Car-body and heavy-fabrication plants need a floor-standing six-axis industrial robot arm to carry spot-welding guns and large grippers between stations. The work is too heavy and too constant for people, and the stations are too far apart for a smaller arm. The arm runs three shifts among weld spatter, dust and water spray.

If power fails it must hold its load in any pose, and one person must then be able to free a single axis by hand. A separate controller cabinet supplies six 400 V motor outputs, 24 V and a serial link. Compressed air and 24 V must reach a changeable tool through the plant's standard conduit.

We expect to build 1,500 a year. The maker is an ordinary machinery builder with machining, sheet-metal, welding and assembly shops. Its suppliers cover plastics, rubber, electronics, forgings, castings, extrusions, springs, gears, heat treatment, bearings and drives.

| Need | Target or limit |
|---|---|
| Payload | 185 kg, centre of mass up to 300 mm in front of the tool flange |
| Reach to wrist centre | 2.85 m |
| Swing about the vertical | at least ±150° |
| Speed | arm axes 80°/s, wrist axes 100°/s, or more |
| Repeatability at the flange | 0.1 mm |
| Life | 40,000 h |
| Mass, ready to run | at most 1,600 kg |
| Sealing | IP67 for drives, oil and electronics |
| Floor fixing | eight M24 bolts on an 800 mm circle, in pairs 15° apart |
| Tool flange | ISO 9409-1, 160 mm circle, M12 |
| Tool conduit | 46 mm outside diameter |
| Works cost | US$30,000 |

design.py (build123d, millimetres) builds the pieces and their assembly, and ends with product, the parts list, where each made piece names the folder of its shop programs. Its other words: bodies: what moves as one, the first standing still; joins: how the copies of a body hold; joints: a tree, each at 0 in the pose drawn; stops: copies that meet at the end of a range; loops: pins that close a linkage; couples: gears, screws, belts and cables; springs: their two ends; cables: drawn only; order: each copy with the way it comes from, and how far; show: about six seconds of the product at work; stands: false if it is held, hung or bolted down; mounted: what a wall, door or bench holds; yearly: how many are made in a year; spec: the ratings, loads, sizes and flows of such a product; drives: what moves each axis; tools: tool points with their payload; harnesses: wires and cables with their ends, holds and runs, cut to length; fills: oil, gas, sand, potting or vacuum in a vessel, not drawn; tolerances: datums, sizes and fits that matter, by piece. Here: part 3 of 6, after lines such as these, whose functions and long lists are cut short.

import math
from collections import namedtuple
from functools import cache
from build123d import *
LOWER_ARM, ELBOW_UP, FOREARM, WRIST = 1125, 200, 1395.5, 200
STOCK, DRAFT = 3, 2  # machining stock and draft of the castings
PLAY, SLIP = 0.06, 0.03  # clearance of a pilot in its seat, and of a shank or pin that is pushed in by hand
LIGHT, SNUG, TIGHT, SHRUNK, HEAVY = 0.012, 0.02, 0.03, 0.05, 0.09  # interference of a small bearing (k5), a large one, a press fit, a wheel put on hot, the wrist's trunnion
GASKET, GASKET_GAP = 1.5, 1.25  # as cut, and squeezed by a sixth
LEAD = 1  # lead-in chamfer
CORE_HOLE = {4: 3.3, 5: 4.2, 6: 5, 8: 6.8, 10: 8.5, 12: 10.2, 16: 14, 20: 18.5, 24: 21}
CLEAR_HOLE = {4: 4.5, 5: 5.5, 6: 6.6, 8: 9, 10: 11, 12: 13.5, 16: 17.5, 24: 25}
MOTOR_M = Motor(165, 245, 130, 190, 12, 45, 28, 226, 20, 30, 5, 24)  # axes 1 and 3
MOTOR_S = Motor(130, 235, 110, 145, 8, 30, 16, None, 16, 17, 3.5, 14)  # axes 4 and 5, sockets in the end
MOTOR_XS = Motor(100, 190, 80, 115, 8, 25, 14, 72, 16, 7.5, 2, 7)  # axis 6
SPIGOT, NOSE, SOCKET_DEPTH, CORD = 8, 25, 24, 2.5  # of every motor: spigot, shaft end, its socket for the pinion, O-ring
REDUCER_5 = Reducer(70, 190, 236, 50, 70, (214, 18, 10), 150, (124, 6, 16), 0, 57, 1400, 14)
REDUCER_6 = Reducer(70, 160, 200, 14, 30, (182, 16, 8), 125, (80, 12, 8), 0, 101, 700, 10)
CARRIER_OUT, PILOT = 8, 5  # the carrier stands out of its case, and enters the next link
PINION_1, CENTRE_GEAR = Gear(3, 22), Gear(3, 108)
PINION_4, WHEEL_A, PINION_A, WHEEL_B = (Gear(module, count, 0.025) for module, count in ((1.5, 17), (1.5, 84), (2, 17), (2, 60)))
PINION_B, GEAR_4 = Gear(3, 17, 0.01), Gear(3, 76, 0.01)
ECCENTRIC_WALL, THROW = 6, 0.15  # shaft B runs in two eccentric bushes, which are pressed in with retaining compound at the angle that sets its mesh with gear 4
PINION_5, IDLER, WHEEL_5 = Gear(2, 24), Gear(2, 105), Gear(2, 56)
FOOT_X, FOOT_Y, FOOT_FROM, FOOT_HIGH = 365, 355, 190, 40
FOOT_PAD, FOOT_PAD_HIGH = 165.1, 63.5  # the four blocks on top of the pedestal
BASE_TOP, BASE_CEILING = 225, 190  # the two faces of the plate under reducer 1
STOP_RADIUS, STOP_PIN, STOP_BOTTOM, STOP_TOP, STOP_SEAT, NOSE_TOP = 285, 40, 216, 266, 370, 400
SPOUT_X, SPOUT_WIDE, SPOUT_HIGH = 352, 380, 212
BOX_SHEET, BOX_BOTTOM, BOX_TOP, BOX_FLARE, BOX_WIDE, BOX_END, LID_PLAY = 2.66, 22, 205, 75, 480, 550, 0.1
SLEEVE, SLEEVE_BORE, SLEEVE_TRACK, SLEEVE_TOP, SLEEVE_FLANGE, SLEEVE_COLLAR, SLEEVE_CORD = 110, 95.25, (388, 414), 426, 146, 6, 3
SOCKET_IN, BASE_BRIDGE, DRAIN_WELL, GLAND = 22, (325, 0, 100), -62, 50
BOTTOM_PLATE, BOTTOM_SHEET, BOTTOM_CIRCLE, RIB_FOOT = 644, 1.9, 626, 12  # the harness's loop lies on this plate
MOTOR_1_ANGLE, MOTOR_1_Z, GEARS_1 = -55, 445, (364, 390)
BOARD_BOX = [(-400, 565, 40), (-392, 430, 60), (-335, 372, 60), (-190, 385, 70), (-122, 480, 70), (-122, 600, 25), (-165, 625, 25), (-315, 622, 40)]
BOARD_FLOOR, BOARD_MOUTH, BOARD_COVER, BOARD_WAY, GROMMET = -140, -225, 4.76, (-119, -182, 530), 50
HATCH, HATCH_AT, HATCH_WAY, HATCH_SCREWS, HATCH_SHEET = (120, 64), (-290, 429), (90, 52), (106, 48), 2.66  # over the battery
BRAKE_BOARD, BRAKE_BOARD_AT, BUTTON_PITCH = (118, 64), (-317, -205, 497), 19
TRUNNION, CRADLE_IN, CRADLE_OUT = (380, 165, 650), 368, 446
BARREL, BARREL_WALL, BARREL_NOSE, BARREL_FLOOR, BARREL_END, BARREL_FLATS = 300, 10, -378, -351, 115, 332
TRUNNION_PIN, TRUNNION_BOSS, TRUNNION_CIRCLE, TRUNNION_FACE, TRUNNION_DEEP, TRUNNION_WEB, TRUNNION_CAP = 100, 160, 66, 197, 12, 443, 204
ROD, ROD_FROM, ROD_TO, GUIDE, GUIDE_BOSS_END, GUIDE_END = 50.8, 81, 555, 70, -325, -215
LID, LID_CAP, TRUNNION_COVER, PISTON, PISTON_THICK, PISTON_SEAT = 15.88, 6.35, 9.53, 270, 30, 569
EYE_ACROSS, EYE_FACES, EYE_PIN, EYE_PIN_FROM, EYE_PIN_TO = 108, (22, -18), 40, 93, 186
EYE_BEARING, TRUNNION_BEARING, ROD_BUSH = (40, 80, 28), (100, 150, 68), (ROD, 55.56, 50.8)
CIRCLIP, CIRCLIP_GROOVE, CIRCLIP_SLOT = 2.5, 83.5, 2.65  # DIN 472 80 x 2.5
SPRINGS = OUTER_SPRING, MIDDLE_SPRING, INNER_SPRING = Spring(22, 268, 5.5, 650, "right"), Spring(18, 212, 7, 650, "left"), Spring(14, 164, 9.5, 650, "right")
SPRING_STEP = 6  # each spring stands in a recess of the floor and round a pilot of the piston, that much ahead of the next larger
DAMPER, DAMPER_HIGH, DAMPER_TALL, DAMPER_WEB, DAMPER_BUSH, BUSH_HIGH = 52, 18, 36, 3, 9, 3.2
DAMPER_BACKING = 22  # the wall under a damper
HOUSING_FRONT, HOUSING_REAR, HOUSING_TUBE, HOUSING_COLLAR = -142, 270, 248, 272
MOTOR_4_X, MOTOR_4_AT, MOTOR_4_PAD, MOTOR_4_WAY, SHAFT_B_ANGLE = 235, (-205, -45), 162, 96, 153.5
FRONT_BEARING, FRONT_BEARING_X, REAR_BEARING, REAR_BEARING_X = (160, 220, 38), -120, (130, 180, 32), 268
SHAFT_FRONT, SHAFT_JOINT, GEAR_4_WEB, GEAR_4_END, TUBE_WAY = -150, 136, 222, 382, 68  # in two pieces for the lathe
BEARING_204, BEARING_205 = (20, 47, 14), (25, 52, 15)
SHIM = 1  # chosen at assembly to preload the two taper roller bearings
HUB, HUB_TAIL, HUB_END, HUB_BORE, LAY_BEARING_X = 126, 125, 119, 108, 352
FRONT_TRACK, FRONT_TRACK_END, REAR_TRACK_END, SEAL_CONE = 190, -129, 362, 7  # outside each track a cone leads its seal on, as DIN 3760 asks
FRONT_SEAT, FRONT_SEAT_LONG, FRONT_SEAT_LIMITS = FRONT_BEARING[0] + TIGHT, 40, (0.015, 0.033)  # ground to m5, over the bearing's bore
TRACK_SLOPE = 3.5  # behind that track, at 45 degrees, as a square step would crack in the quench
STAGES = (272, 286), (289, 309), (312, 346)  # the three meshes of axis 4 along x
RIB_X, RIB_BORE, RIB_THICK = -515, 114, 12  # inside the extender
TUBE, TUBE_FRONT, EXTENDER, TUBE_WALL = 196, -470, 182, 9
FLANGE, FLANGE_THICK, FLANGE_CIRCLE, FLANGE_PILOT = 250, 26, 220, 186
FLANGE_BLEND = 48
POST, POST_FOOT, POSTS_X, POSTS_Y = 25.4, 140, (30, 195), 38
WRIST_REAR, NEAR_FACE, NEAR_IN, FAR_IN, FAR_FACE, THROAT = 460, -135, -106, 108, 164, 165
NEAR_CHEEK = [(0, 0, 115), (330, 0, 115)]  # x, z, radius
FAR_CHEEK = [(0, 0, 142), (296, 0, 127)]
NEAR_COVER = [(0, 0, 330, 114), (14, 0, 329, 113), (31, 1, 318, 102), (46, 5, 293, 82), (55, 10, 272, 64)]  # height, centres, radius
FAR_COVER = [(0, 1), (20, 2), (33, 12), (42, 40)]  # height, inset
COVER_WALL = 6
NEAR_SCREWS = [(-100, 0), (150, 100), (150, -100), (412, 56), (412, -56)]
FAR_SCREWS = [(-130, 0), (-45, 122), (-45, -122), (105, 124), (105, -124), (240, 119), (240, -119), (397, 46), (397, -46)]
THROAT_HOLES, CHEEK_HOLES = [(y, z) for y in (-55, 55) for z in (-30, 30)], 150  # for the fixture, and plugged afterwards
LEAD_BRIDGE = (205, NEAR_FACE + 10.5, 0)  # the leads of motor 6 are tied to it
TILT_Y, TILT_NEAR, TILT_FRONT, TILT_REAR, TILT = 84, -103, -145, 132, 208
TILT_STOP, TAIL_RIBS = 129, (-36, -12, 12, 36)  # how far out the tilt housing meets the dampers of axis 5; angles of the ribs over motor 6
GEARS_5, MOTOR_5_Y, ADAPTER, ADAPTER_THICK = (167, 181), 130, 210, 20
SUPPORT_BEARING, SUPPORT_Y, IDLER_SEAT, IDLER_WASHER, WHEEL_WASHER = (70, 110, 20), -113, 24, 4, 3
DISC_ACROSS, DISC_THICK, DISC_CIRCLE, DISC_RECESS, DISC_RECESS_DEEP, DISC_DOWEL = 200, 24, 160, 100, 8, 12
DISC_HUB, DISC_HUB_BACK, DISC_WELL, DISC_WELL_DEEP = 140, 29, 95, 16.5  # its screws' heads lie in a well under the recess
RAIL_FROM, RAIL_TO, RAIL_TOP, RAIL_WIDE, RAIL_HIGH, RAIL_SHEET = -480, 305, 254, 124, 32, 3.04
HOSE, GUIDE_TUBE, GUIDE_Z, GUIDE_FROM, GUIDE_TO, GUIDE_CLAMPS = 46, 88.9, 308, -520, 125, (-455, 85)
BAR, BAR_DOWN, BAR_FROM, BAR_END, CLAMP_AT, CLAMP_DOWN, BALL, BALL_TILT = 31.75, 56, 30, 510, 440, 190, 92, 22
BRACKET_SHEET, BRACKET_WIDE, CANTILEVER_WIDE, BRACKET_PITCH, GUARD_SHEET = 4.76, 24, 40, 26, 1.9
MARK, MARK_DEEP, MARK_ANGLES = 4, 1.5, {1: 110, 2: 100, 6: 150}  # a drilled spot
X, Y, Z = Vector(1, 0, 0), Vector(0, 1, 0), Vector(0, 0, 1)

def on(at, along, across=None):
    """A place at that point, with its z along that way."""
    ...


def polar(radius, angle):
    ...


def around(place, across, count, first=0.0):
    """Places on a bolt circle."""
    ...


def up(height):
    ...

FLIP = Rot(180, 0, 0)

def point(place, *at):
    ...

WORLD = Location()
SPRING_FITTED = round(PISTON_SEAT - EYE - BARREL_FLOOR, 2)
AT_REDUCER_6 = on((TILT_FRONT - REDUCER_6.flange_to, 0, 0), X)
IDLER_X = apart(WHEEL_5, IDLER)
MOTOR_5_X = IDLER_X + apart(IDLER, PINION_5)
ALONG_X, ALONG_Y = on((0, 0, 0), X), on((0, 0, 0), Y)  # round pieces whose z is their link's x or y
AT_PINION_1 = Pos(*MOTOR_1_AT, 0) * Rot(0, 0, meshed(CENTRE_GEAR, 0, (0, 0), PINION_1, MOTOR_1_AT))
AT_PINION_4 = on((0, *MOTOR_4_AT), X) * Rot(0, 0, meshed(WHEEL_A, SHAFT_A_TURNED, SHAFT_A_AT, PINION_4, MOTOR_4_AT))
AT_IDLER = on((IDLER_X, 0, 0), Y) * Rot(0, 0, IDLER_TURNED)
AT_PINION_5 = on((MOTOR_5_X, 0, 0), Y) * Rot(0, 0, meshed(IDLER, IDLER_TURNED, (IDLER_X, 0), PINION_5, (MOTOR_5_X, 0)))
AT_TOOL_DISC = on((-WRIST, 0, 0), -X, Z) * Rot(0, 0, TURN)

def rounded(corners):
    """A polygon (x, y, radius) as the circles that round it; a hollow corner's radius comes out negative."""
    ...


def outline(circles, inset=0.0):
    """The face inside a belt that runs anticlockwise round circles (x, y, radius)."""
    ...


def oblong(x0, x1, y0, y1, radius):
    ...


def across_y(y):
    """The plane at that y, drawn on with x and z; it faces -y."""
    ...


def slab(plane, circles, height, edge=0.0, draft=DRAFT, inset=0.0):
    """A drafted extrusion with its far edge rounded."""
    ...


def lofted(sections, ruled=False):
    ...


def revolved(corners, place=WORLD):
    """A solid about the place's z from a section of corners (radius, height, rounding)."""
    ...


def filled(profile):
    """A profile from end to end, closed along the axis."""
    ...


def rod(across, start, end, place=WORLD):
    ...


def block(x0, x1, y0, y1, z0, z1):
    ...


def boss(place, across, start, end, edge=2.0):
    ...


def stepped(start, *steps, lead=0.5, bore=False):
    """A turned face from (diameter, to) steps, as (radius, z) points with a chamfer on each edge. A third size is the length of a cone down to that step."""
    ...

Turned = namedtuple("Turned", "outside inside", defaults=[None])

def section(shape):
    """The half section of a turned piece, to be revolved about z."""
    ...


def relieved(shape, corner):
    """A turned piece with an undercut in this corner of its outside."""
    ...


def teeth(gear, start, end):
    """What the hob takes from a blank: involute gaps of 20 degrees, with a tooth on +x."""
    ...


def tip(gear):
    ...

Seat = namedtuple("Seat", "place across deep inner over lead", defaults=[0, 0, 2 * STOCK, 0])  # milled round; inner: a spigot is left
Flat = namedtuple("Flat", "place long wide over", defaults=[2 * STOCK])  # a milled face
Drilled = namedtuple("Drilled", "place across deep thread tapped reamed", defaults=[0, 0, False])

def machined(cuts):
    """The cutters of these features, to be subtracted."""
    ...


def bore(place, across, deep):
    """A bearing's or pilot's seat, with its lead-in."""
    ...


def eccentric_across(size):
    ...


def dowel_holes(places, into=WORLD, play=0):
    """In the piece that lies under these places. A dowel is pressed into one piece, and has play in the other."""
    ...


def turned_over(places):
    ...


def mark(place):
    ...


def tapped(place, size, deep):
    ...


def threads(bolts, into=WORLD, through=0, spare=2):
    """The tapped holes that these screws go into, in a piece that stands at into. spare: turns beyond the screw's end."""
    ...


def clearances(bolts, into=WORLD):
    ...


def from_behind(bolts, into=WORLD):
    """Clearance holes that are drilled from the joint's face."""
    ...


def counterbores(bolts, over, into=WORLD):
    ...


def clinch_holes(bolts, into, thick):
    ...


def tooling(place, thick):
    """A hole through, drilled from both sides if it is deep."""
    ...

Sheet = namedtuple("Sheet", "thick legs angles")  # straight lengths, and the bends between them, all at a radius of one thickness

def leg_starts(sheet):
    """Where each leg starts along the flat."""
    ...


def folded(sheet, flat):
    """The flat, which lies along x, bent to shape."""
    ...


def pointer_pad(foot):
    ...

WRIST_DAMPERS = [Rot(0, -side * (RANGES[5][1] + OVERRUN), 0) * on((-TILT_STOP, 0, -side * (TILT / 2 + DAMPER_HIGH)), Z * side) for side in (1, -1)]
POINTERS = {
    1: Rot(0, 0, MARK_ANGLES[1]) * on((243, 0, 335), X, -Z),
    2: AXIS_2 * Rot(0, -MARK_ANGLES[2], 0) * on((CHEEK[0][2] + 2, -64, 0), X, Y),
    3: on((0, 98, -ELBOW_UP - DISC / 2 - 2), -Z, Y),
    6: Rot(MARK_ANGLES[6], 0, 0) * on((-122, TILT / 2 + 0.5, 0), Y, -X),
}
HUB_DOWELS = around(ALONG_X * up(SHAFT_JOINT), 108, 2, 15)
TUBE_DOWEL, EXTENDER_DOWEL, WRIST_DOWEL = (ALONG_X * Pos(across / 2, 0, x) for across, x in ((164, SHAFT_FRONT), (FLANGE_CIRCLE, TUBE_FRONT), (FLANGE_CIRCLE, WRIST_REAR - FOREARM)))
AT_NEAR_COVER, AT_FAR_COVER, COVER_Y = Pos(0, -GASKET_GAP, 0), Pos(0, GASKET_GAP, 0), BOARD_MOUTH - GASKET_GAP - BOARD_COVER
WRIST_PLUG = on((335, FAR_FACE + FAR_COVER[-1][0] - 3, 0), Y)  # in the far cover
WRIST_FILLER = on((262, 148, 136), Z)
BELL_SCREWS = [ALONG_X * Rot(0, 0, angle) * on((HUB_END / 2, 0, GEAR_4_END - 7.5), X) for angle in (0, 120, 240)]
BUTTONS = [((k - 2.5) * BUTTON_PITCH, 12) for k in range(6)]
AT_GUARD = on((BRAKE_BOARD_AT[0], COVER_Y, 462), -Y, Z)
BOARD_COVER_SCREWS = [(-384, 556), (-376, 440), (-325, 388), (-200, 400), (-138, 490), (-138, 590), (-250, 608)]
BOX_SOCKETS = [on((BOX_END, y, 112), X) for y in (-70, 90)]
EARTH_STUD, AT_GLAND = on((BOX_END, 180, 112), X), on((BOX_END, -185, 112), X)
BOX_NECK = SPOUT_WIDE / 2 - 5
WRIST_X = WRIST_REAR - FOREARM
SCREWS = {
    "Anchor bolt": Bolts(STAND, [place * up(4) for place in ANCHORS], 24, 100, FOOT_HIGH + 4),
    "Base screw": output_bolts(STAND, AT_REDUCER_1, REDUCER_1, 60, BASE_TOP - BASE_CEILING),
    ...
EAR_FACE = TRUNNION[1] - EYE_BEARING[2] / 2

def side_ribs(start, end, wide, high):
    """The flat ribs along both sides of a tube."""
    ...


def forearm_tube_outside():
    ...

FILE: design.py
@cache
def forearm_tube_room():
    r, web = TUBE / 2 - TUBE_WALL - 3, SHAFT_FRONT - SCREWS["Tube screw"].grip
    return revolved(filled([(r - 2, TUBE_FRONT - 40), (r - 2, TUBE_FRONT + 20), (r + 2, web, 6), (40, web), (40, SHAFT_FRONT + 50)]), ALONG_X)


TUBE_HOLES = from_behind(SCREWS["Tube screw"])


def forearm_tube_cuts():
    front, rear = on((TUBE_FRONT, 0, 0), -X), ALONG_X * up(SHAFT_FRONT + PILOT)
    spots = [(x, z) for x in (-405, -320) for z in (-16, 16)] + [(-205, 0), (-180, 14)]
    return [
        Seat(front, FLANGE + 4),
        bore(front, FLANGE_PILOT + PLAY, PILOT + 1),
        Seat(rear, TUBE + 4),
        Seat(rear, TUBE + 4, PILOT, inner=104 - PLAY, lead=LEAD),
        *threads(SCREWS["Extender screw"], through=FLANGE_THICK + 4),
        *TUBE_HOLES,
        *dowel_holes([TUBE_DOWEL], play=SLIP),
        *dowel_holes([EXTENDER_DOWEL * FLIP]),
        mark(on((SHAFT_FRONT - 6, 0, TUBE / 2), Z)),
        *(tapped(on((x, side * (TUBE / 2 + 4), z), Y * side), 8, 8) for side in (-1, 1) for x, z in spots),
    ]


def make_forearm_tube():
    with BuildPart() as tube:
        add(forearm_tube_outside())
        add(forearm_tube_room(), mode=Mode.SUBTRACT)
        add(machined(forearm_tube_cuts()), mode=Mode.SUBTRACT)
    return tube.part


@cache
def extender_outside():
    front, rear, r = WRIST_X + FLANGE_THICK, TUBE_FRONT - FLANGE_THICK, EXTENDER / 2
    with BuildPart() as tube:
        add(revolved(filled([(FLANGE / 2, WRIST_X - PILOT - STOCK), (FLANGE / 2, front, 4), (r, front, 3.5), (r, rear, 3.5), (FLANGE / 2, rear, 4), (FLANGE / 2, TUBE_FRONT + PILOT + STOCK)]), ALONG_X))
        pockets = [place * slab(Plane.XY, [(0, 0, 12.5), (24, 0, 15)], FLANGE_BLEND + 2, draft=0) for place in (ALONG_X * Rot(0, 0, angle) * Pos(FLANGE_CIRCLE / 2, 0, rear) * FLIP for angle in range(15, 360, 30))]
        add(revolved(filled([(r - 2, rear - FLANGE_BLEND), (FLANGE / 2 - 5, rear - 4, 8), (FLANGE / 2 - 5, rear + 2)]), ALONG_X).cut(*pockets))
        add(side_ribs(front - 14, rear + 14, 42, r + 8))
    return tube.part


@cache
def extender_room():
    r, front, rear = EXTENDER / 2 - TUBE_WALL, RIB_X - RIB_THICK, RIB_X
    return revolved(filled([(r, WRIST_X - 50), (r, front, 3), (RIB_BORE / 2, front, 4), (RIB_BORE / 2, rear, 4), (r, rear, 3), (r, TUBE_FRONT + 50)]), ALONG_X)


EXTENDER_TOOLING = [hole for place in around(ALONG_X * up(RIB_X), RIB_BORE + 23, 12) for hole in tooling(place, RIB_THICK)]


def extender_cuts():
    ends = on((WRIST_X - PILOT, 0, 0), -X), ALONG_X * up(TUBE_FRONT + PILOT)
    return [
        *(cut for end in ends for cut in (Seat(end, FLANGE + 4), Seat(end, FLANGE + 4, PILOT, inner=FLANGE_PILOT - PLAY, lead=LEAD))),
        *from_behind(SCREWS["Extender screw"]),
        *from_behind(SCREWS["Wrist screw"]),
        *dowel_holes([EXTENDER_DOWEL], play=SLIP),
        *dowel_holes([WRIST_DOWEL * FLIP]),
        *EXTENDER_TOOLING,
    ]


def make_extender():
    with BuildPart() as tube:
        add(extender_outside())
        add(extender_room(), mode=Mode.SUBTRACT)
        add(machined(extender_cuts()), mode=Mode.SUBTRACT)
    return tube.part


# ================================================================ wrist
def throat(back=0):
    """The gap between the cheeks, seen from the side."""
    return rounded([(-200, -200), (THROAT + 125 + back, -200), (THROAT + back, -55, 30), (THROAT + back, 55, 30), (THROAT + 125 + back, 200), (-200, 200)])


@cache
def fork_outside():
    with BuildPart() as fork:
        add(slab(across_y(FAR_IN + 10), NEAR_CHEEK, FAR_IN + 10 - NEAR_FACE + STOCK, draft=1, inset=-4.5))
        add(slab(across_y(FAR_FACE + STOCK), FAR_CHEEK, FAR_FACE + STOCK - FAR_IN, edge=7, draft=1))
        add(revolved(filled([(100, 270), (FLANGE / 2 - 1, 385, 60), (FLANGE / 2, WRIST_REAR + STOCK)]), ALONG_X))
        add(slab(across_y(FAR_IN), throat(), FAR_IN - NEAR_IN, draft=0), mode=Mode.SUBTRACT)
        add(slab(across_y(FAR_FACE + STOCK), oblong(-FAR_CHEEK[0][2] - 1, -120, -28, 28, 3), FAR_FACE + STOCK - FAR_IN + 2, draft=0))  # pad for a calibration gauge
        add(rod(30, -16, 0, WRIST_FILLER))
        add([place * slab(Plane.XY, oblong(-DAMPER / 2 - 3, DAMPER / 2 + 3, -DAMPER / 2 - 3, DAMPER / 2 + 3, 10), 30, draft=0) for place in WRIST_DAMPERS], mode=Mode.SUBTRACT)
    return fork.part


@cache
def fork_room():
    with BuildPart() as room:
        add(slab(across_y(FAR_IN + 4), [(200, 0, 104), (318, 0, 104)], FAR_IN + 4 - NEAR_FACE - 14, edge=8, draft=0))
        add(slab(across_y(FAR_IN + 10), throat(11), 300, draft=0), mode=Mode.SUBTRACT)
        add([place * slab(Plane.XY.offset(20), oblong(-38, 38, -38, 38, 14), -DAMPER_BACKING - 20, edge=6, draft=0) for place in WRIST_DAMPERS], mode=Mode.SUBTRACT)
        add(slab(across_y(NEAR_FACE + 20), [(255, 0, 78), (335, 0, 78)], 45, draft=0))
        add(rod(150, 350, WRIST_REAR + 40, ALONG_X))
        add(rod(178, 90, FAR_FACE + 25, on((MOTOR_5_X, 0, 0), Y)))
        add(rod(ADAPTER - 2 * STOCK, MOTOR_5_Y + STOCK, FAR_FACE + 25, on((MOTOR_5_X, 0, 0), Y)))
        add(rod(14, -90, 90, on((WRIST_REAR - 14, 0, -22), Y)), mode=Mode.SUBTRACT)  # the harness is tied to this bridge
        add(rod(12, -90, 90, Pos(LEAD_BRIDGE)), mode=Mode.SUBTRACT)
        add(rod(REDUCER_5.body - 2 * STOCK, FAR_IN - 5, FAR_FACE + 25, ALONG_Y))
        add(rod(REDUCER_5.flange + 2 - 2 * STOCK, TILT_Y + REDUCER_5.flange_from + STOCK, FAR_FACE + 25, ALONG_Y))
        add(rod(96, NEAR_FACE - 25, NEAR_IN + 5, ALONG_Y))
    return room.part


FORK_TOOLING = [hole._replace(deep=FAR_FACE - FAR_IN + 2) for hole in threads(SCREWS["Far cover screw"])[:5]]
THROAT_TOOLING = [tapped(on((THROAT, y, z), -X), 8, 14) for y, z in THROAT_HOLES]
CHEEK_TOOLING = [tapped(place, 8, NEAR_IN - NEAR_FACE + 3) for place in around(on((0, NEAR_FACE, 0), -Y), CHEEK_HOLES, 4, 45)]

def fork_cuts():
    far, near, rear = ALONG_Y * up(FAR_FACE), on((0, NEAR_FACE, 0), -Y), ALONG_X * up(WRIST_REAR)
    step = TILT_Y + REDUCER_5.flange_from
    return [
        Flat(far * Pos(140, 0), 590, 300),
        Seat(far, REDUCER_5.flange + 2, FAR_FACE - step),
        bore(ALONG_Y * up(step), REDUCER_5.body + PLAY, step - FAR_IN + 1),
        bore(far * Pos(MOTOR_5_X, 0), ADAPTER, FAR_FACE - MOTOR_5_Y),
        bore(far * Pos(IDLER_X, 0), 20, IDLER_SEAT),
        Flat(near * Pos(165, 0), 590, 260),
        bore(near, SUPPORT_BEARING[1] - SNUG, SUPPORT_Y - NEAR_FACE),
        Seat(rear, FLANGE + 4),
        bore(rear, FLANGE_PILOT + PLAY, PILOT + 1),
        *threads(SCREWS["Reducer 5 screw"], through=step - FAR_IN),
        *(hole for name in ("Adapter", "Near cover", "Idler", "Wrist damper") for hole in threads(SCREWS[name + " screw"])),
        Drilled(WRIST_FILLER, CORE_HOLE[20], 38, 20, 17),
        mark(on((-NEAR_CHEEK[0][2] - 0.5, NEAR_IN - 8, 0), -X)),
        *FORK_TOOLING,
        *threads(SCREWS["Far cover screw"])[len(FORK_TOOLING):],
        *THROAT_TOOLING,
        *CHEEK_TOOLING,
        *threads(SCREWS["Wrist screw"], into=Pos(-FOREARM, 0, 0)),
        *dowel_holes([WRIST_DOWEL], into=Pos(-FOREARM, 0, 0), play=SLIP),
    ]


def make_fork():
    with BuildPart() as fork:
        add(fork_outside())
        add(fork_room(), mode=Mode.SUBTRACT)
        add(machined(fork_cuts()), mode=Mode.SUBTRACT)
    return fork.part


def near_cover_body(wall=0):
    rows = [(-STOCK - wall, 0, 330, 114.3), *NEAR_COVER[1:]]
    lower = [0, 0, 0.4, 0.8, 1]
    return lofted([across_y(NEAR_FACE - high + wall * k) * outline([(front, 0, r), (rear, 0, r)], wall * (1.6 - k)) for (high, front, rear, r), k in zip(rows, lower)])


def far_cover_body(wall=0):
    rows = [(-STOCK - wall, 0.6), *FAR_COVER[1:]]
    lower = [0, 0, 0.7, 1]
    return lofted([across_y(FAR_FACE + high - wall * k) * outline(FAR_CHEEK, inset + wall * (1.6 - k)) for (high, inset), k in zip(rows, lower)])


@cache
def near_cover_outside():
    return near_cover_body()


@cache
def near_cover_room():
    return near_cover_body(COVER_WALL).cut(*(rod(28, -18, 62, on((x, NEAR_FACE, z), -Y)) for x, z in NEAR_SCREWS))


def near_cover_cuts():
    return [Flat(on((165, NEAR_FACE, 0), Y), 590, 260), *counterbores(SCREWS["Near cover screw"], 30, AT_NEAR_COVER), *clearances(SCREWS["Near cover screw"], AT_NEAR_COVER)]


def make_near_cover():
    with BuildPart() as cover:
        add(near_cover_outside())
        add(near_cover_room(), mode=Mode.SUBTRACT)
        add(machined(near_cover_cuts()), mode=Mode.SUBTRACT)
    return cover.part


@cache
def far_cover_outside():
    return far_cover_body()


@cache
def far_cover_room():
    return far_cover_body(COVER_WALL).cut(*(rod(24, -16, 64, on((x, FAR_FACE, z), Y)) for x, z in FAR_SCREWS), rod(32, -15, 10, WRIST_PLUG))


def far_cover_cuts():
    screws = SCREWS["Far cover screw"]
    return [Flat(on((140, FAR_FACE, 0), -Y), 590, 300), *counterbores(screws, 26, AT_FAR_COVER), *clearances(screws, AT_FAR_COVER), Seat(WRIST_PLUG, 27), tapped(WRIST_PLUG, 20, 18)]


def make_far_cover():
    with BuildPart() as cover:
        add(far_cover_outside())
        add(far_cover_room(), mode=Mode.SUBTRACT)
        add(machined(far_cover_cuts()), mode=Mode.SUBTRACT)
    return cover.part


@cache
def tilt_housing_outside():
    r = TILT / 2
    with BuildPart() as housing:
        add(revolved(filled([(r, TILT_FRONT - STOCK), (r, -112, 20), (90, -55, 60), (86, 45, 60), (76, 85, 60), (75, TILT_REAR, 22)]), ALONG_X))
        add(boss(ALONG_Y, 176, 20, TILT_Y + PILOT + STOCK, 0))
        add(boss(on((0, 0, 0), -Y), 110, 50, -TILT_NEAR + STOCK, 0))
        add([Rot(angle, 0, 0) * slab(Plane.XY.offset(70), [(62, 0, 6), (108, 0, 6)], 12, edge=3) for angle in TAIL_RIBS])
        add(pointer_pad(POINTERS[6]))
    return housing.part


@cache
def tilt_housing_room():
    half = MOTOR_XS.size / 2 + 4
    with BuildPart() as room:
        add(revolved(filled([(REDUCER_6.body / 2 - STOCK, TILT_FRONT - 40), (REDUCER_6.body / 2 - STOCK, TILT_FRONT + 14), (82, TILT_FRONT + 14), (82, TILT_FRONT + 48, 4), (74, TILT_FRONT + 52, 3), (74, -52, 3)]), ALONG_X))
        add(slab(Plane.YZ.offset(-60), rounded([(sy * a, sz * b, 4) for sy, sz, order in ((1, 1, 1), (-1, 1, -1), (-1, -1, 1), (1, -1, -1)) for a, b in ((half, 36), (36, half))[::order]]), TILT_REAR - 10 + 60, draft=0))
        add(slab(Plane.YZ.offset(-60), oblong(-75, 0, -29, 29, 6), 85, draft=0))
        add(rod(SUPPORT_BEARING[0] - 2 * STOCK, TILT_NEAR - 25, -60, ALONG_Y))
    return room.part


def tilt_housing_cuts():
    front, far, near = on((TILT_FRONT, 0, 0), -X), ALONG_Y * up(TILT_Y + PILOT), on((0, TILT_NEAR, 0), -Y)
    return [
        Seat(front, TILT + 4),
        bore(front, REDUCER_6.body + PLAY, 15),
        Seat(far, REDUCER_5.body + 6, over=18),
        bore(far, REDUCER_5.carrier + PLAY, PILOT),
        Seat(near, 116),
        bore(near, SUPPORT_BEARING[0] + TIGHT - HEAVY, 25),
        *threads(SCREWS["Reducer 6 screw"]),
        *threads(SCREWS["Tilt screw"], spare=1),  # they end short of the motor's room
        *threads(SCREWS["Wrist pointer screw"]),
        mark(on((-TILT_STOP, -TILT / 2, 0), -Y)),
    ]


def make_tilt_housing():
    with BuildPart() as housing:
        add(tilt_housing_outside())
        add(tilt_housing_room(), mode=Mode.SUBTRACT)
        add(machined(tilt_housing_cuts()), mode=Mode.SUBTRACT)
    return housing.part


# ================================================================ balancer
def lid_outline():
    return rounded([(*polar(BARREL_FLATS / math.sqrt(3), angle), 70) for angle in range(30, 360, 60)])


@cache
def balancer_housing_outside():
    r = BARREL / 2
    with BuildPart() as housing:
        add(revolved(filled([(58, BARREL_NOSE - STOCK), (92, BARREL_NOSE + 1), (r, BARREL_FLOOR - 16, 20), (r, BARREL_END - 20)]), ALONG_X))
        add(slab(Plane.YZ.offset(BARREL_END + STOCK), lid_outline(), -38, edge=8, draft=0))
        add(boss(ALONG_Y, TRUNNION_BOSS, 100, TRUNNION_FACE + STOCK, 0))
        add(slab(across_y(80), [(-150, 0, 45), (0, 0, 92)], -84, edge=6))  # spreads the trunnion's moment into the barrel
        add(boss(on((0, 0, 0), -Y), 110, 100, r + 8, 4))
        add(boss(on((-95, 0, 55), -Y), 30, 100, r, 4))  # lifting point
    return housing.part


@cache
def balancer_housing_room():
    r = BARREL / 2 - BARREL_WALL
    floors = [BARREL_FLOOR - k * SPRING_STEP for k in range(len(SPRINGS))]
    recesses = [corner for spring, floor in zip(SPRINGS, floors) for corner in ((spring.outer / 2 + 2.3, floor + SPRING_STEP), (spring.outer / 2 + 2, floor))]
    nose = [(GUIDE / 2 - STOCK, BARREL_NOSE - 40), (GUIDE / 2 - STOCK, GUIDE_BOSS_END), (54, GUIDE_BOSS_END, 4), (58, floors[-1], 5)]
    return revolved(filled([*nose, *recesses[::-1], (r, BARREL_FLOOR + 30), (r, BARREL_END + 60)]), ALONG_X)


BARREL_TOOLING = threads(SCREWS["Lid screw"], through=35)


def balancer_housing_cuts():
    nose, trunnion = on((BARREL_NOSE, 0, 0), -X), ALONG_Y * up(TRUNNION_FACE)
    return [
        *(Flat(on((BARREL_END, 0, z), X), 380, wide) for z, wide in ((0, 280), (-155, 76), (155, 76))),
        Seat(nose, 176),
        bore(nose, GUIDE, GUIDE_BOSS_END - BARREL_NOSE + 1),
        Seat(trunnion, TRUNNION_BOSS + 4),
        bore(trunnion, TRUNNION_PIN, TRUNNION_DEEP),
        *threads(SCREWS["Trunnion screw"]),
        *BARREL_TOOLING,
        *threads(SCREWS["Guide screw"]),
        tapped(on((-95, -BARREL / 2, 55), -Y), 8, 8),
    ]


def make_balancer_housing():
    with BuildPart() as housing:
        add(balancer_housing_outside())
        add(balancer_housing_room(), mode=Mode.SUBTRACT)
        add(machined(balancer_housing_cuts()), mode=Mode.SUBTRACT)
    return housing.part


@cache
def rod_eye_outside():
    with BuildPart() as eye:
        add(slab(across_y(EYE_FACES[0] + STOCK), [(0, 0, EYE_ACROSS / 2), (45, 0, 24)], EYE_FACES[0] - EYE_FACES[1] + 2 * STOCK, draft=1))
        add(revolved(filled([(13, 46), (ROD / 2 + 2, 62, 6), (ROD / 2 + 2, ROD_FROM + STOCK)]), ALONG_X))
    return eye.part


@cache
def rod_eye_room():
    return rod(EYE_BEARING[1] - 8, -50, 50, ALONG_Y)


EYE_GROOVE = Seat(on((0, EYE_BEARING[2] / 2, 0), -Y), CIRCLIP_GROOVE, CIRCLIP_SLOT, over=0)


def rod_eye_cuts():
    faces, neck = [on((0, y, 0), Y * y) for y in EYE_FACES], ALONG_X * up(ROD_FROM)
    return [*(Seat(face, EYE_ACROSS + 4, over=14) for face in faces), bore(faces[0], EYE_BEARING[1] - TIGHT, EYE_FACES[0] + EYE_BEARING[2] / 2), EYE_GROOVE, Seat(neck, ROD + 10), tapped(neck, 24, 30)]


def make_rod_eye():
    with BuildPart() as eye:
        add(rod_eye_outside())
        add(rod_eye_room(), mode=Mode.SUBTRACT)
        add(machined(rod_eye_cuts()), mode=Mode.SUBTRACT)
    return eye.part


# ================================================================ turned pieces
def shank(motor, face, toward=1):
    """The end of a pinion that goes into its motor's shaft."""
    return motor.socket - SLIP, face + toward * NOSE


Key = namedtuple("Key", "wide high long seat shaft middle")  # DIN 6885 A
KEY_A, KEY_B, KEY_5 = Key(8, 7, 14, 4, 24, 279), Key(10, 8, 20, 5, 38, 299.5), Key(6, 6, 12, 3.5, 20, 173.5)


def motor_key(motor, face=0, toward=1):
    """The key in a shank whose motor has its flange at face: h9, tight in its seat and sliding in the motor's D10 keyway."""
    wide, high, long, seat = (8, 7, 20, 4) if motor.socket > 22 else (5, 5, 18, 3)
    return Key(wide, high, long, seat, motor.socket, face + toward * (NOSE + 2) / 2)


PINION_KEYS = {1: motor_key(MOTOR_M, MOTOR_1_Z, -1), 4: motor_key(MOTOR_S, MOTOR_4_X), 5: motor_key(MOTOR_S, MOTOR_5_Y)}
LAY_FRONT = HOUSING_REAR - BEARING_204[2]
TUBE_SHAFT = Turned(
    [((FRONT_TRACK - SEAL_CONE) / 2, SHAFT_FRONT),
     *stepped(SHAFT_FRONT + SEAL_CONE, (FRONT_TRACK, FRONT_TRACK_END), (FRONT_TRACK - 2 * TRACK_SLOPE, FRONT_BEARING_X, TRACK_SLOPE), (FRONT_SEAT, FRONT_BEARING_X + FRONT_SEAT_LONG), (150, SHAFT_JOINT + 8), lead=LEAD)[1:]],
    stepped(SHAFT_FRONT, (104, -2), (TUBE_WAY, SHAFT_JOINT), (HUB + PLAY, SHAFT_JOINT + 8), lead=LEAD, bore=True))
FRONT_SEAT_CORNER = FRONT_SEAT / 2, FRONT_BEARING_X
GEAR_4_BLANK = Turned(
    stepped(SHAFT_JOINT, (HUB, REAR_BEARING_X - 36), (REAR_BEARING[0] + SNUG, REAR_BEARING_X + SHIM), (152, STAGES[2][0]), (tip(GEAR_4), STAGES[2][1]), (HUB_TAIL, REAR_TRACK_END), (HUB_END, GEAR_4_END - 2, 8), lead=LEAD),
    stepped(SHAFT_JOINT, (TUBE_WAY, GEAR_4_WEB), (HUB_BORE, GEAR_4_END - 2), lead=LEAD, bore=True))
JOURNAL_204, JOURNAL_205 = BEARING_204[0] + LIGHT, BEARING_205[0] + LIGHT
SHAFT_A = Turned(stepped(LAY_FRONT, (JOURNAL_204, HOUSING_REAR), (KEY_A.shaft + SHRUNK, STAGES[1][0] - 1), (tip(PINION_A), STAGES[1][1] + 1), (27, LAY_BEARING_X), (JOURNAL_204, LAY_BEARING_X + BEARING_204[2])))
SHAFT_B = Turned(stepped(LAY_FRONT, (JOURNAL_204, HOUSING_REAR), (23.5, STAGES[1][0] - 1), (KEY_B.shaft + SHRUNK, STAGES[2][0] - 1), (tip(PINION_B), STAGES[2][1] + 1), (32, LAY_BEARING_X), (JOURNAL_205, LAY_BEARING_X + BEARING_205[2])))
WHEEL_A_BLANK = Turned(stepped(STAGES[0][0] - 1, (36, STAGES[0][0]), (tip(WHEEL_A), STAGES[0][1]), (36, STAGES[1][0] - 1), lead=0.3), stepped(STAGES[0][0] - 1, (KEY_A.shaft, STAGES[1][0] - 1), bore=True))
WHEEL_B_BLANK = Turned(stepped(STAGES[1][0], (tip(WHEEL_B), STAGES[1][1]), (54, STAGES[2][0] - 1)), stepped(STAGES[1][0], (KEY_B.shaft, STAGES[2][0] - 1), bore=True))
WHEEL_5_BLANK = Turned(stepped(GEARS_5[0], (tip(WHEEL_5), GEARS_5[1])), stepped(GEARS_5[0], (KEY_5.shaft, GEARS_5[1]), bore=True))
IDLER_BLANK = Turned(stepped(GEARS_5[0] - 2, (58, GEARS_5[0]), (tip(IDLER), GEARS_5[1])), stepped(GEARS_5[0] - 2, (41, GEARS_5[0]), (BEARING_204[1] - LIGHT, GEARS_5[1]), bore=True))
PINION_1_BLANK = Turned(stepped(GEARS_1[0], (tip(PINION_1), GEARS_1[1]), (40, MOTOR_1_Z - NOSE), (MOTOR_M.socket - SLIP, MOTOR_1_Z - 2)))
PINION_4_BLANK = Turned(stepped(MOTOR_4_X + 2, shank(MOTOR_S, MOTOR_4_X), (20, STAGES[0][0] - 1), (tip(PINION_4), STAGES[0][1] + 1)))
PINION_5_BLANK = Turned(stepped(MOTOR_5_Y + 2, shank(MOTOR_S, MOTOR_5_Y), (28, GEARS_5[0] - 1), (tip(PINION_5), GEARS_5[1] + 1)))
IDLER_PIN = Turned(stepped(FAR_FACE - IDLER_SEAT + 1, (20 + TIGHT, FAR_FACE), (26, GEARS_5[0]), (JOURNAL_204, GEARS_5[1] - 0.3)))
MOTOR_ADAPTER = Turned(
    stepped(MOTOR_5_Y, (ADAPTER - PLAY, MOTOR_5_Y + ADAPTER_THICK), lead=LEAD),
    stepped(MOTOR_5_Y, (MOTOR_S.spigot + PLAY, MOTOR_5_Y + SPIGOT + 1), (60, MOTOR_5_Y + ADAPTER_THICK), lead=LEAD, bore=True))
SUPPORT_TRUNNION = Turned(stepped(SUPPORT_Y - 24, (82, SUPPORT_Y - 20), (SUPPORT_BEARING[0] + TIGHT, TILT_NEAR + 25)), stepped(SUPPORT_Y - 24, (56, TILT_NEAR + 25), lead=2, bore=True))
TOOL_DISC = Turned(
    stepped(-DISC_HUB_BACK, (DISC_HUB, -DISC_THICK), (DISC_ACROSS, 0), lead=LEAD),
    stepped(-DISC_HUB_BACK, (REDUCER_6.carrier + PLAY, -WRIST - AT_REDUCER_6.position.X), (40, -DISC_WELL_DEEP), (DISC_WELL, -DISC_RECESS_DEEP), (DISC_RECESS, 0), lead=LEAD, bore=True))
CABLE_SLEEVE = Turned(
    stepped(BASE_CEILING - SLEEVE_COLLAR, (SLEEVE_FLANGE, BASE_CEILING), (SLEEVE, SLEEVE_TRACK[1]), (SLEEVE - 5.5, SLEEVE_TOP, 10), lead=LEAD),
    stepped(BASE_CEILING - SLEEVE_COLLAR, (SLEEVE_BORE, SLEEVE_TOP), lead=2, bore=True))
BELL_MOUTH = Turned(stepped(GEAR_4_END - 30, (HUB_BORE - 0.3, GEAR_4_END - 2), (HUB_END, GEAR_4_END + 6), lead=LEAD), [(48, GEAR_4_END - 30), (45, GEAR_4_END - 24), (45, GEAR_4_END - 8), (48, GEAR_4_END), (56, GEAR_4_END + 6)])
STOP_PIN_SHAPE = Turned(stepped(STOP_BOTTOM, (STOP_PIN - PLAY, STOP_SEAT), lead=LEAD))
TRUNNION_PIN_FROM, TRUNNION_PIN_TO = TRUNNION[1] + TRUNNION_FACE - TRUNNION_DEEP + 0.5, CRADLE_OUT + 9.5  # its screws clamp the bearing to the barrel
TRUNNION_PIN_SHAPE = Turned(
    stepped(TRUNNION_PIN_FROM, (TRUNNION_PIN - SLIP, CRADLE_OUT - 6), (TRUNNION_PIN + 22, TRUNNION_PIN_TO), lead=LEAD),
    stepped(TRUNNION_PIN_FROM, (25, TRUNNION_WEB), (TRUNNION_CIRCLE + 22, TRUNNION_PIN_TO), bore=True))
AT_TRUNNION_PIN = ALONG_Y * up(-TRUNNION[1])
EYE_PIN_SHAPE = Turned(stepped(EYE_PIN_FROM + 0.5, (EYE_PIN - 0.02, EAR_FACE + EYE_BEARING[2]), (50, EYE_PIN_TO)), stepped(EYE_PIN_FROM + 0.5, (CLEAR_HOLE[16], EYE_PIN_TO), bore=True))
WIPER = (ROD, 62, 6)
ROD_BUSHES_X = BARREL_NOSE - 8 + WIPER[2], GUIDE_END - ROD_BUSH[2]
ROD_GUIDE = Turned(
    stepped(BARREL_NOSE - 8, (112, BARREL_NOSE), (GUIDE - PLAY, GUIDE_END)),
    stepped(BARREL_NOSE - 8, (WIPER[1], ROD_BUSHES_X[0]), (ROD_BUSH[1], ROD_BUSHES_X[0] + ROD_BUSH[2]), (ROD + 1.2, ROD_BUSHES_X[1]), (ROD_BUSH[1], GUIDE_END), bore=True))
PISTON_PILOTS = [(spring.outer - 2 * spring.wire - 2, PISTON_SEAT - k * SPRING_STEP) for k, spring in enumerate(SPRINGS)]
PISTON_SHAPE = Turned(
    stepped(ROD_TO - 8, *PISTON_PILOTS[::-1], (PISTON, ROD_TO + PISTON_THICK), lead=2),
    stepped(ROD_TO - 8, (ROD + 0.2, ROD_TO), (CLEAR_HOLE[24], ROD_TO + PISTON_THICK), lead=LEAD, bore=True))


def key_shape(key, play=0.0):
    """A key in its shaft, on the +x side."""
    plane = Plane((key.shaft / 2 - key.seat, 0, key.middle), x_dir=Z, z_dir=X)
    return slab(plane, [(side * (key.long - key.wide) / 2, 0, key.wide / 2 - play) for side in (-1, 1)], key.high, draft=0)


def keyway_top(key):
    return key.shaft / 2 - key.seat + key.high + 0.3


def keyway(key):
    return block(0, keyway_top(key), -key.wide / 2 - 0.02, key.wide / 2 + 0.02, key.middle - 30, key.middle + 30)


def tube_shaft_cuts():
    return [*threads(SCREWS["Tube screw"], ALONG_X), *threads(SCREWS["Gear hub screw"], ALONG_X), *dowel_holes([*HUB_DOWELS, TUBE_DOWEL * FLIP], ALONG_X)]


def make_tube_shaft():
    with BuildPart() as shaft:
        revolve(section(relieved(TUBE_SHAFT, FRONT_SEAT_CORNER)), Axis.Z)
        add(machined(tube_shaft_cuts()), mode=Mode.SUBTRACT)
    return shaft.part


def gear_4_cuts():
    return [*from_behind(SCREWS["Gear hub screw"], ALONG_X), *dowel_holes(turned_over(HUB_DOWELS), ALONG_X, SLIP), *(tapped(ALONG_X.inverse() * place, 5, 8) for place in BELL_SCREWS)]


def make_gear_4():
    with BuildPart() as gear:
        revolve(section(GEAR_4_BLANK), Axis.Z)
        add(machined(gear_4_cuts()), mode=Mode.SUBTRACT)
        add(teeth(GEAR_4, *STAGES[2]), mode=Mode.SUBTRACT)
    return gear.part


def pinion_span(span):
    """A pinion is 1 wider than its wheel at each side."""
    return span[0] - 1, span[1] + 1


def make_shaft_a():
    with BuildPart() as shaft:
        revolve(section(SHAFT_A), Axis.Z)
        add(key_shape(KEY_A), mode=Mode.SUBTRACT)
        add(teeth(PINION_A, *pinion_span(STAGES[1])), mode=Mode.SUBTRACT)
    return shaft.part


def make_shaft_b():
    with BuildPart() as shaft:
        revolve(section(SHAFT_B), Axis.Z)
        add(key_shape(KEY_B), mode=Mode.SUBTRACT)
        add(teeth(PINION_B, *pinion_span(STAGES[2])), mode=Mode.SUBTRACT)
    return shaft.part


def spur_gear(blank, gear, span, key=None):
    with BuildPart() as wheel:
        revolve(section(blank), Axis.Z)
        if key:
            add(keyway(key), mode=Mode.SUBTRACT)
        add(teeth(gear, *span), mode=Mode.SUBTRACT)
    return wheel.part


def make_wheel_a():
    return spur_gear(WHEEL_A_BLANK, WHEEL_A, STAGES[0], KEY_A)


def make_wheel_b():
    return spur_gear(WHEEL_B_BLANK, WHEEL_B, STAGES[1], KEY_B)


def make_wheel_5():
    return spur_gear(WHEEL_5_BLANK, WHEEL_5, GEARS_5, KEY_5)


def make_idler():
    return spur_gear(IDLER_BLANK, IDLER, GEARS_5)


AT_PINIONS = {1: AT_PINION_1, 4: AT_PINION_4, 5: AT_PINION_5}


def pinion_cuts(axis):
    """The hole for the screw that draws it into its motor's shaft, drilled from both ends."""
    screw = SCREWS[f"Pinion {axis} screw"]
    head = AT_PINIONS[axis].inverse() * screw.places[0]
    return [Drilled(end, CLEAR_HOLE[screw.size], screw.grip / 2 + 1) for end in (head, head * up(-screw.grip) * FLIP)]


def motor_pinion(axis, blank, gear, span):
    with BuildPart() as pinion:
        add(spur_gear(blank, gear, span))
        add([key_shape(PINION_KEYS[axis]), *machined(pinion_cuts(axis))], mode=Mode.SUBTRACT)
    return pinion.part


def make_pinion_1():
    return motor_pinion(1, PINION_1_BLANK, PINION_1, GEARS_1)


def make_pinion_4():
    return motor_pinion(4, PINION_4_BLANK, PINION_4, pinion_span(STAGES[0]))


def make_pinion_5():
    return motor_pinion(5, PINION_5_BLANK, PINION_5, pinion_span(GEARS_5))


def eccentric_blank(size):
    """Turned round, with stock in the bore for the throw."""
    return Turned(stepped(0, (eccentric_across(size), size[2])), stepped(0, (size[1] - 2 * THROW - 0.2, size[2]), lead=0.8, bore=True))


def eccentric_cuts(size):
    """The pressing tool's pin holds it at its angle by this hole."""
    return [Drilled(end, 2.5, 3) for end in (Pos(-(size[1] + ECCENTRIC_WALL) / 2, 0, size[2]), Pos(-(size[1] + ECCENTRIC_WALL) / 2, 0, 0) * FLIP)]


def eccentric(size):
    with BuildPart() as bush:
        revolve(section(eccentric_blank(size)), Axis.Z)
        add([rod(size[1] - SNUG, 0, size[2], Pos(THROW, 0)), *machined(eccentric_cuts(size))], mode=Mode.SUBTRACT)
    return bush.part


def make_front_eccentric():
    return eccentric(BEARING_204)


def make_rear_eccentric():
    return eccentric(BEARING_205)


def turned_piece(shape, cuts=()):
    with BuildPart() as piece:
        revolve(section(shape), Axis.Z)
        if cuts:
            add(machined(cuts), mode=Mode.SUBTRACT)
    return piece.part


def idler_pin_cuts():
    return clearances(SCREWS["Idler screw"], AT_IDLER)


def make_idler_pin():
    return turned_piece(IDLER_PIN, idler_pin_cuts())


AT_ADAPTER = on((MOTOR_5_X, 0, 0), Y)


def motor_adapter_cuts():
    return [*clearances(SCREWS["Adapter screw"], AT_ADAPTER), *threads(SCREWS["Motor 5 screw"], AT_ADAPTER, through=ADAPTER_THICK)]


def make_motor_adapter():
    return turned_piece(MOTOR_ADAPTER, motor_adapter_cuts())


def make_support_trunnion():
    return turned_piece(SUPPORT_TRUNNION)


def tool_disc_cuts():
    dowel, *holes = around(WORLD, DISC_CIRCLE, 12)  # ISO 9409-1-160-11-M12
    return [Drilled(dowel, DISC_DOWEL, 14, reamed=True), *(tapped(place, 12, DISC_THICK + 4) for place in holes), *clearances(SCREWS["Disc screw"], AT_TOOL_DISC),
            mark(Rot(0, 0, 90 - MARK_ANGLES[6]) * on((DISC_ACROSS / 2, 0, -16), X))]


def make_tool_disc():
    return turned_piece(TOOL_DISC, tool_disc_cuts())


def cable_sleeve_cuts():
    return clearances(SCREWS["Sleeve screw"])


def make_cable_sleeve():
    return turned_piece(CABLE_SLEEVE, cable_sleeve_cuts())


def bell_mouth_cuts():
    """Pockets for the tips of its set screws."""
    return [Drilled(ALONG_X.inverse() * place * up((HUB_BORE - HUB_END) / 2), 5.2, 3) for place in BELL_SCREWS]


def make_bell_mouth():
    return turned_piece(BELL_MOUTH, bell_mouth_cuts())


def stop_pin_cuts():
    return threads(SCREWS["Stop pin screw"], Pos(-STOP_RADIUS, 0, 0))


def make_stop_pin():
    return turned_piece(STOP_PIN_SHAPE, stop_pin_cuts())


def trunnion_pin_cuts():
    return clearances(SCREWS["Trunnion screw"], AT_TRUNNION_PIN)


def make_trunnion_pin():
    return turned_piece(TRUNNION_PIN_SHAPE, trunnion_pin_cuts())


def make_eye_pin():
    return turned_piece(EYE_PIN_SHAPE)


def rod_guide_cuts():
    return clearances(SCREWS["Guide screw"], ALONG_X)


def make_rod_guide():
    return turned_piece(ROD_GUIDE, rod_guide_cuts())


def make_piston():
    return turned_piece(PISTON_SHAPE)


# ================================================================ sawn pieces and springs
POST_WALL, GUIDE_WALL, BAR_WALL = 6.35, 3, 3
POST_HIGH = RAIL_TOP - RAIL_SHEET - POST_FOOT


def tube(across, wall, start, end):
    with BuildPart() as piece:
        with BuildSketch(Plane.XY.offset(start)):
            Circle(across / 2)
            Circle(across / 2 - wall, mode=Mode.SUBTRACT)
        extrude(amount=end - start)
    return piece.part


AT_FOOT_PAD = Pos(FOOT_FROM + FOOT_PAD / 2, FOOT_FROM + FOOT_PAD / 2)


def foot_pad_cuts():
    return threads(SCREWS["Anchor bolt"], AT_FOOT_PAD * up(-FOOT_PAD_HIGH), through=FOOT_PAD_HIGH)[:2]


def make_foot_pad():
    with BuildPart() as pad:
        with BuildSketch():
            Rectangle(FOOT_PAD, FOOT_PAD)
        extrude(amount=FOOT_PAD_HIGH)
        add(machined(foot_pad_cuts()), mode=Mode.SUBTRACT)
    return pad.part


def pull_rod_cuts():
    return [tapped(up(ROD_FROM) * FLIP, 24, 42), *threads(SCREWS["Piston screw"], ALONG_X)]


def make_pull_rod():
    with BuildPart() as pull_rod:
        with BuildSketch(Plane.XY.offset(ROD_FROM)):
            Circle(ROD / 2)
        extrude(amount=ROD_TO - ROD_FROM)
        add(machined(pull_rod_cuts()), mode=Mode.SUBTRACT)
    return pull_rod.part


def make_post():
    return tube(POST, POST_WALL, 0, POST_HIGH)


AT_GUIDE_TUBE = on((0, 0, GUIDE_Z), X)


def guide_tube_cuts():
    return threads(SCREWS["Guide tube screw"], AT_GUIDE_TUBE, through=GUIDE_WALL)


def make_guide_tube():
    with BuildPart() as guide:
        add(tube(GUIDE_TUBE, GUIDE_WALL, GUIDE_FROM, GUIDE_TO))
        add(machined(guide_tube_cuts()), mode=Mode.SUBTRACT)
    return guide.part


def make_tool_bar():
    return tube(BAR, BAR_WALL, BAR_FROM, BAR_END)


def make_outer_spring():
    return tube(OUTER_SPRING.outer, OUTER_SPRING.wire, 0, SPRING_FITTED)


def make_middle_spring():
    return tube(MIDDLE_SPRING.outer, MIDDLE_SPRING.wire, 0, SPRING_FITTED)


def make_inner_spring():
    return tube(INNER_SPRING.outer, INNER_SPRING.wire, 0, SPRING_FITTED)

# ================================================================ sheet metal
def spots(bolts, into):
    """Where these screws stand in the plane of a piece at into."""
    return [point(into.inverse() * place, 0, 0, 0)[:2] for place in bolts.places]


def blank(edge, *holes):
    """A flat with round holes: (places, diameter) for each size."""
    with BuildSketch() as flat:
        add(edge)
        for places, across in holes:
            with Locations(*places):
                Circle(across / 2, mode=Mode.SUBTRACT)
    return flat.sketch


def plate(flat, thick, cuts=()):
    with BuildPart() as piece:
        extrude(flat, amount=thick, dir=Z)
        if cuts:
            add(machined(cuts), mode=Mode.SUBTRACT)
    return piece.part


def bent(sheet, flat, cuts=()):
    with BuildPart() as piece:
        add(folded(sheet, flat))
        if cuts:
            add(machined(cuts), mode=Mode.SUBTRACT)
    return piece.part


def strip(sheet, wide, radius=3):
    return outline(oblong(0, leg_starts(sheet)[-1] + sheet.legs[-1], -wide / 2, wide / 2, radius))


def disc(across):
    return Face(Wire.make_circle(across / 2))


def sheet_threads(bolts, into, thick):
    return threads(bolts, into, through=thick)


def box_wall_sheet():
    """From the flange on the base, out along the flare and the side, across the rear and back."""
    out = BOX_WIDE / 2 - BOX_NECK
    flare = math.degrees(math.atan2(out, BOX_FLARE))
    angles = [90 - flare, flare, 90]
    back = [2 * BOX_SHEET * math.tan(math.radians(angle / 2)) for angle in angles]
    half = [BOX_FLANGE - back[0], math.hypot(out, BOX_FLARE) - back[0] - back[1], BOX_END - SPOUT_X - BOX_FLARE - back[1] - back[2]]
    return Sheet(BOX_SHEET, [*half, BOX_WIDE - 2 * back[2], *half[::-1]], angles + angles[::-1])


BOX_FLANGE, SOCKET_HOLES = 34, [(114, 36), (26, 26)]
BOX_WALL = box_wall_sheet()
AT_BOX_WALL = on((SPOUT_X, BOX_FLANGE - BOX_NECK, (BOX_TOP + BOX_BOTTOM) / 2), X, -Y)
BOX_LID = Sheet(BOX_SHEET, [22, BOX_WIDE - 2 * (BOX_SHEET - LID_PLAY), 22], [90, 90])
BOX_LID_SIDE = BOX_END - SPOUT_X - BOX_FLARE - 6
AT_BOX_LIDS = [on((BOX_END, -side * (BOX_WIDE / 2 + LID_PLAY + BOX_SHEET), z - side * (BOX_LID.legs[0] + BOX_SHEET)), Y * side, Z * side) for side, z in ((1, BOX_TOP), (-1, BOX_BOTTOM))]


def box_wall_flat():
    starts, high = leg_starts(BOX_WALL), BOX_TOP - BOX_BOTTOM
    long, middle = starts[-1] + BOX_WALL.legs[-1], starts[3] + BOX_WALL.legs[3] / 2
    screws = {spot for x, y in spots(SCREWS["Box screw"], AT_BOX_WALL) if x > 0 for spot in ((x, y), (long - x, y))}
    with BuildSketch() as flat:
        add(blank(strip(BOX_WALL, high), (screws, CLEAR_HOLE[8])))
        side = starts[3] - starts[2]
        with Locations([(x, y) for x in (starts[2] + side / 2, long - starts[2] - side / 2) for y in (-high / 2, high / 2)]):
            Rectangle(side, 2 * BOX_SHEET + 1, mode=Mode.SUBTRACT)  # room for the lids' bends
        for socket, size in zip(BOX_SOCKETS, SOCKET_HOLES):
            with Locations((middle + socket.position.Y, AT_BOX_WALL.position.Z - socket.position.Z)):
                RectangleRounded(*size, 3, mode=Mode.SUBTRACT)
        with Locations((middle + AT_GLAND.position.Y, AT_BOX_WALL.position.Z - AT_GLAND.position.Z)):
            Circle(GLAND / 2 + 0.3, mode=Mode.SUBTRACT)
    return flat.sketch


def box_wall_cuts():
    return [*(hole for name in ("Box lid", "Socket") for hole in clinch_holes(SCREWS[name + " screw"], AT_BOX_WALL, BOX_SHEET)), *sheet_threads(SCREWS["Earth screw"], AT_BOX_WALL, BOX_SHEET)]


def make_box_wall():
    return bent(BOX_WALL, box_wall_flat(), box_wall_cuts())


def box_lid_flat():
    _, start, end = leg_starts(BOX_LID)
    long, middle, deep = end + BOX_LID.legs[2], start + BOX_LID.legs[1] / 2, BOX_END - SPOUT_X - 1
    half = [(0, 0, 3), (0, -BOX_LID_SIDE, 3), (start + 2, -BOX_LID_SIDE), (middle - BOX_NECK, -deep, 3)]
    screws = [spot for x, y in spots(SCREWS["Box lid screw"], AT_BOX_LIDS[0]) if x > 0 for spot in ((x, y), (long - x, y))]
    return blank(outline(rounded(half + [(long - x, *rest) for x, *rest in half[::-1]])), (set(screws), CLEAR_HOLE[5]))


def make_box_lid():
    return bent(BOX_LID, box_lid_flat())


def bottom_plate_flat():
    return blank(disc(BOTTOM_PLATE), (spots(SCREWS["Bottom screw"], WORLD), CLEAR_HOLE[6]))


def make_bottom_plate():
    return plate(bottom_plate_flat(), BOTTOM_SHEET)


AT_BOARD_GASKET, BUTTON = on((0, BOARD_MOUTH, 0), -Y), 11
AT_BOARD_COVER = AT_BOARD_GASKET * up(GASKET_GAP)


def board_cover_flat(button_hole=BUTTON + 1):
    buttons = [(BRAKE_BOARD_AT[0] + x, BRAKE_BOARD_AT[2] + y) for x, y in BUTTONS]
    return blank(outline(rounded(BOARD_BOX)) - Pos(HATCH_AT) * hatch_outline(HATCH_WAY), (BOARD_COVER_SCREWS, CLEAR_HOLE[6]), (buttons, button_hole))


def board_cover_cuts():
    return [hole for name in ("Guard", "Hatch") for hole in sheet_threads(SCREWS[name + " screw"], AT_BOARD_COVER, BOARD_COVER)]


def make_board_cover():
    return plate(board_cover_flat(), BOARD_COVER, board_cover_cuts())


GUARD = Sheet(GUARD_SHEET, [22, 36], [90])


def button_guard_flat():
    return blank(strip(GUARD, 130), (spots(SCREWS["Guard screw"], AT_GUARD), CLEAR_HOLE[4]))


def make_button_guard():
    return bent(GUARD, button_guard_flat())


BRACKET_END = BRACKET_WIDE / 2
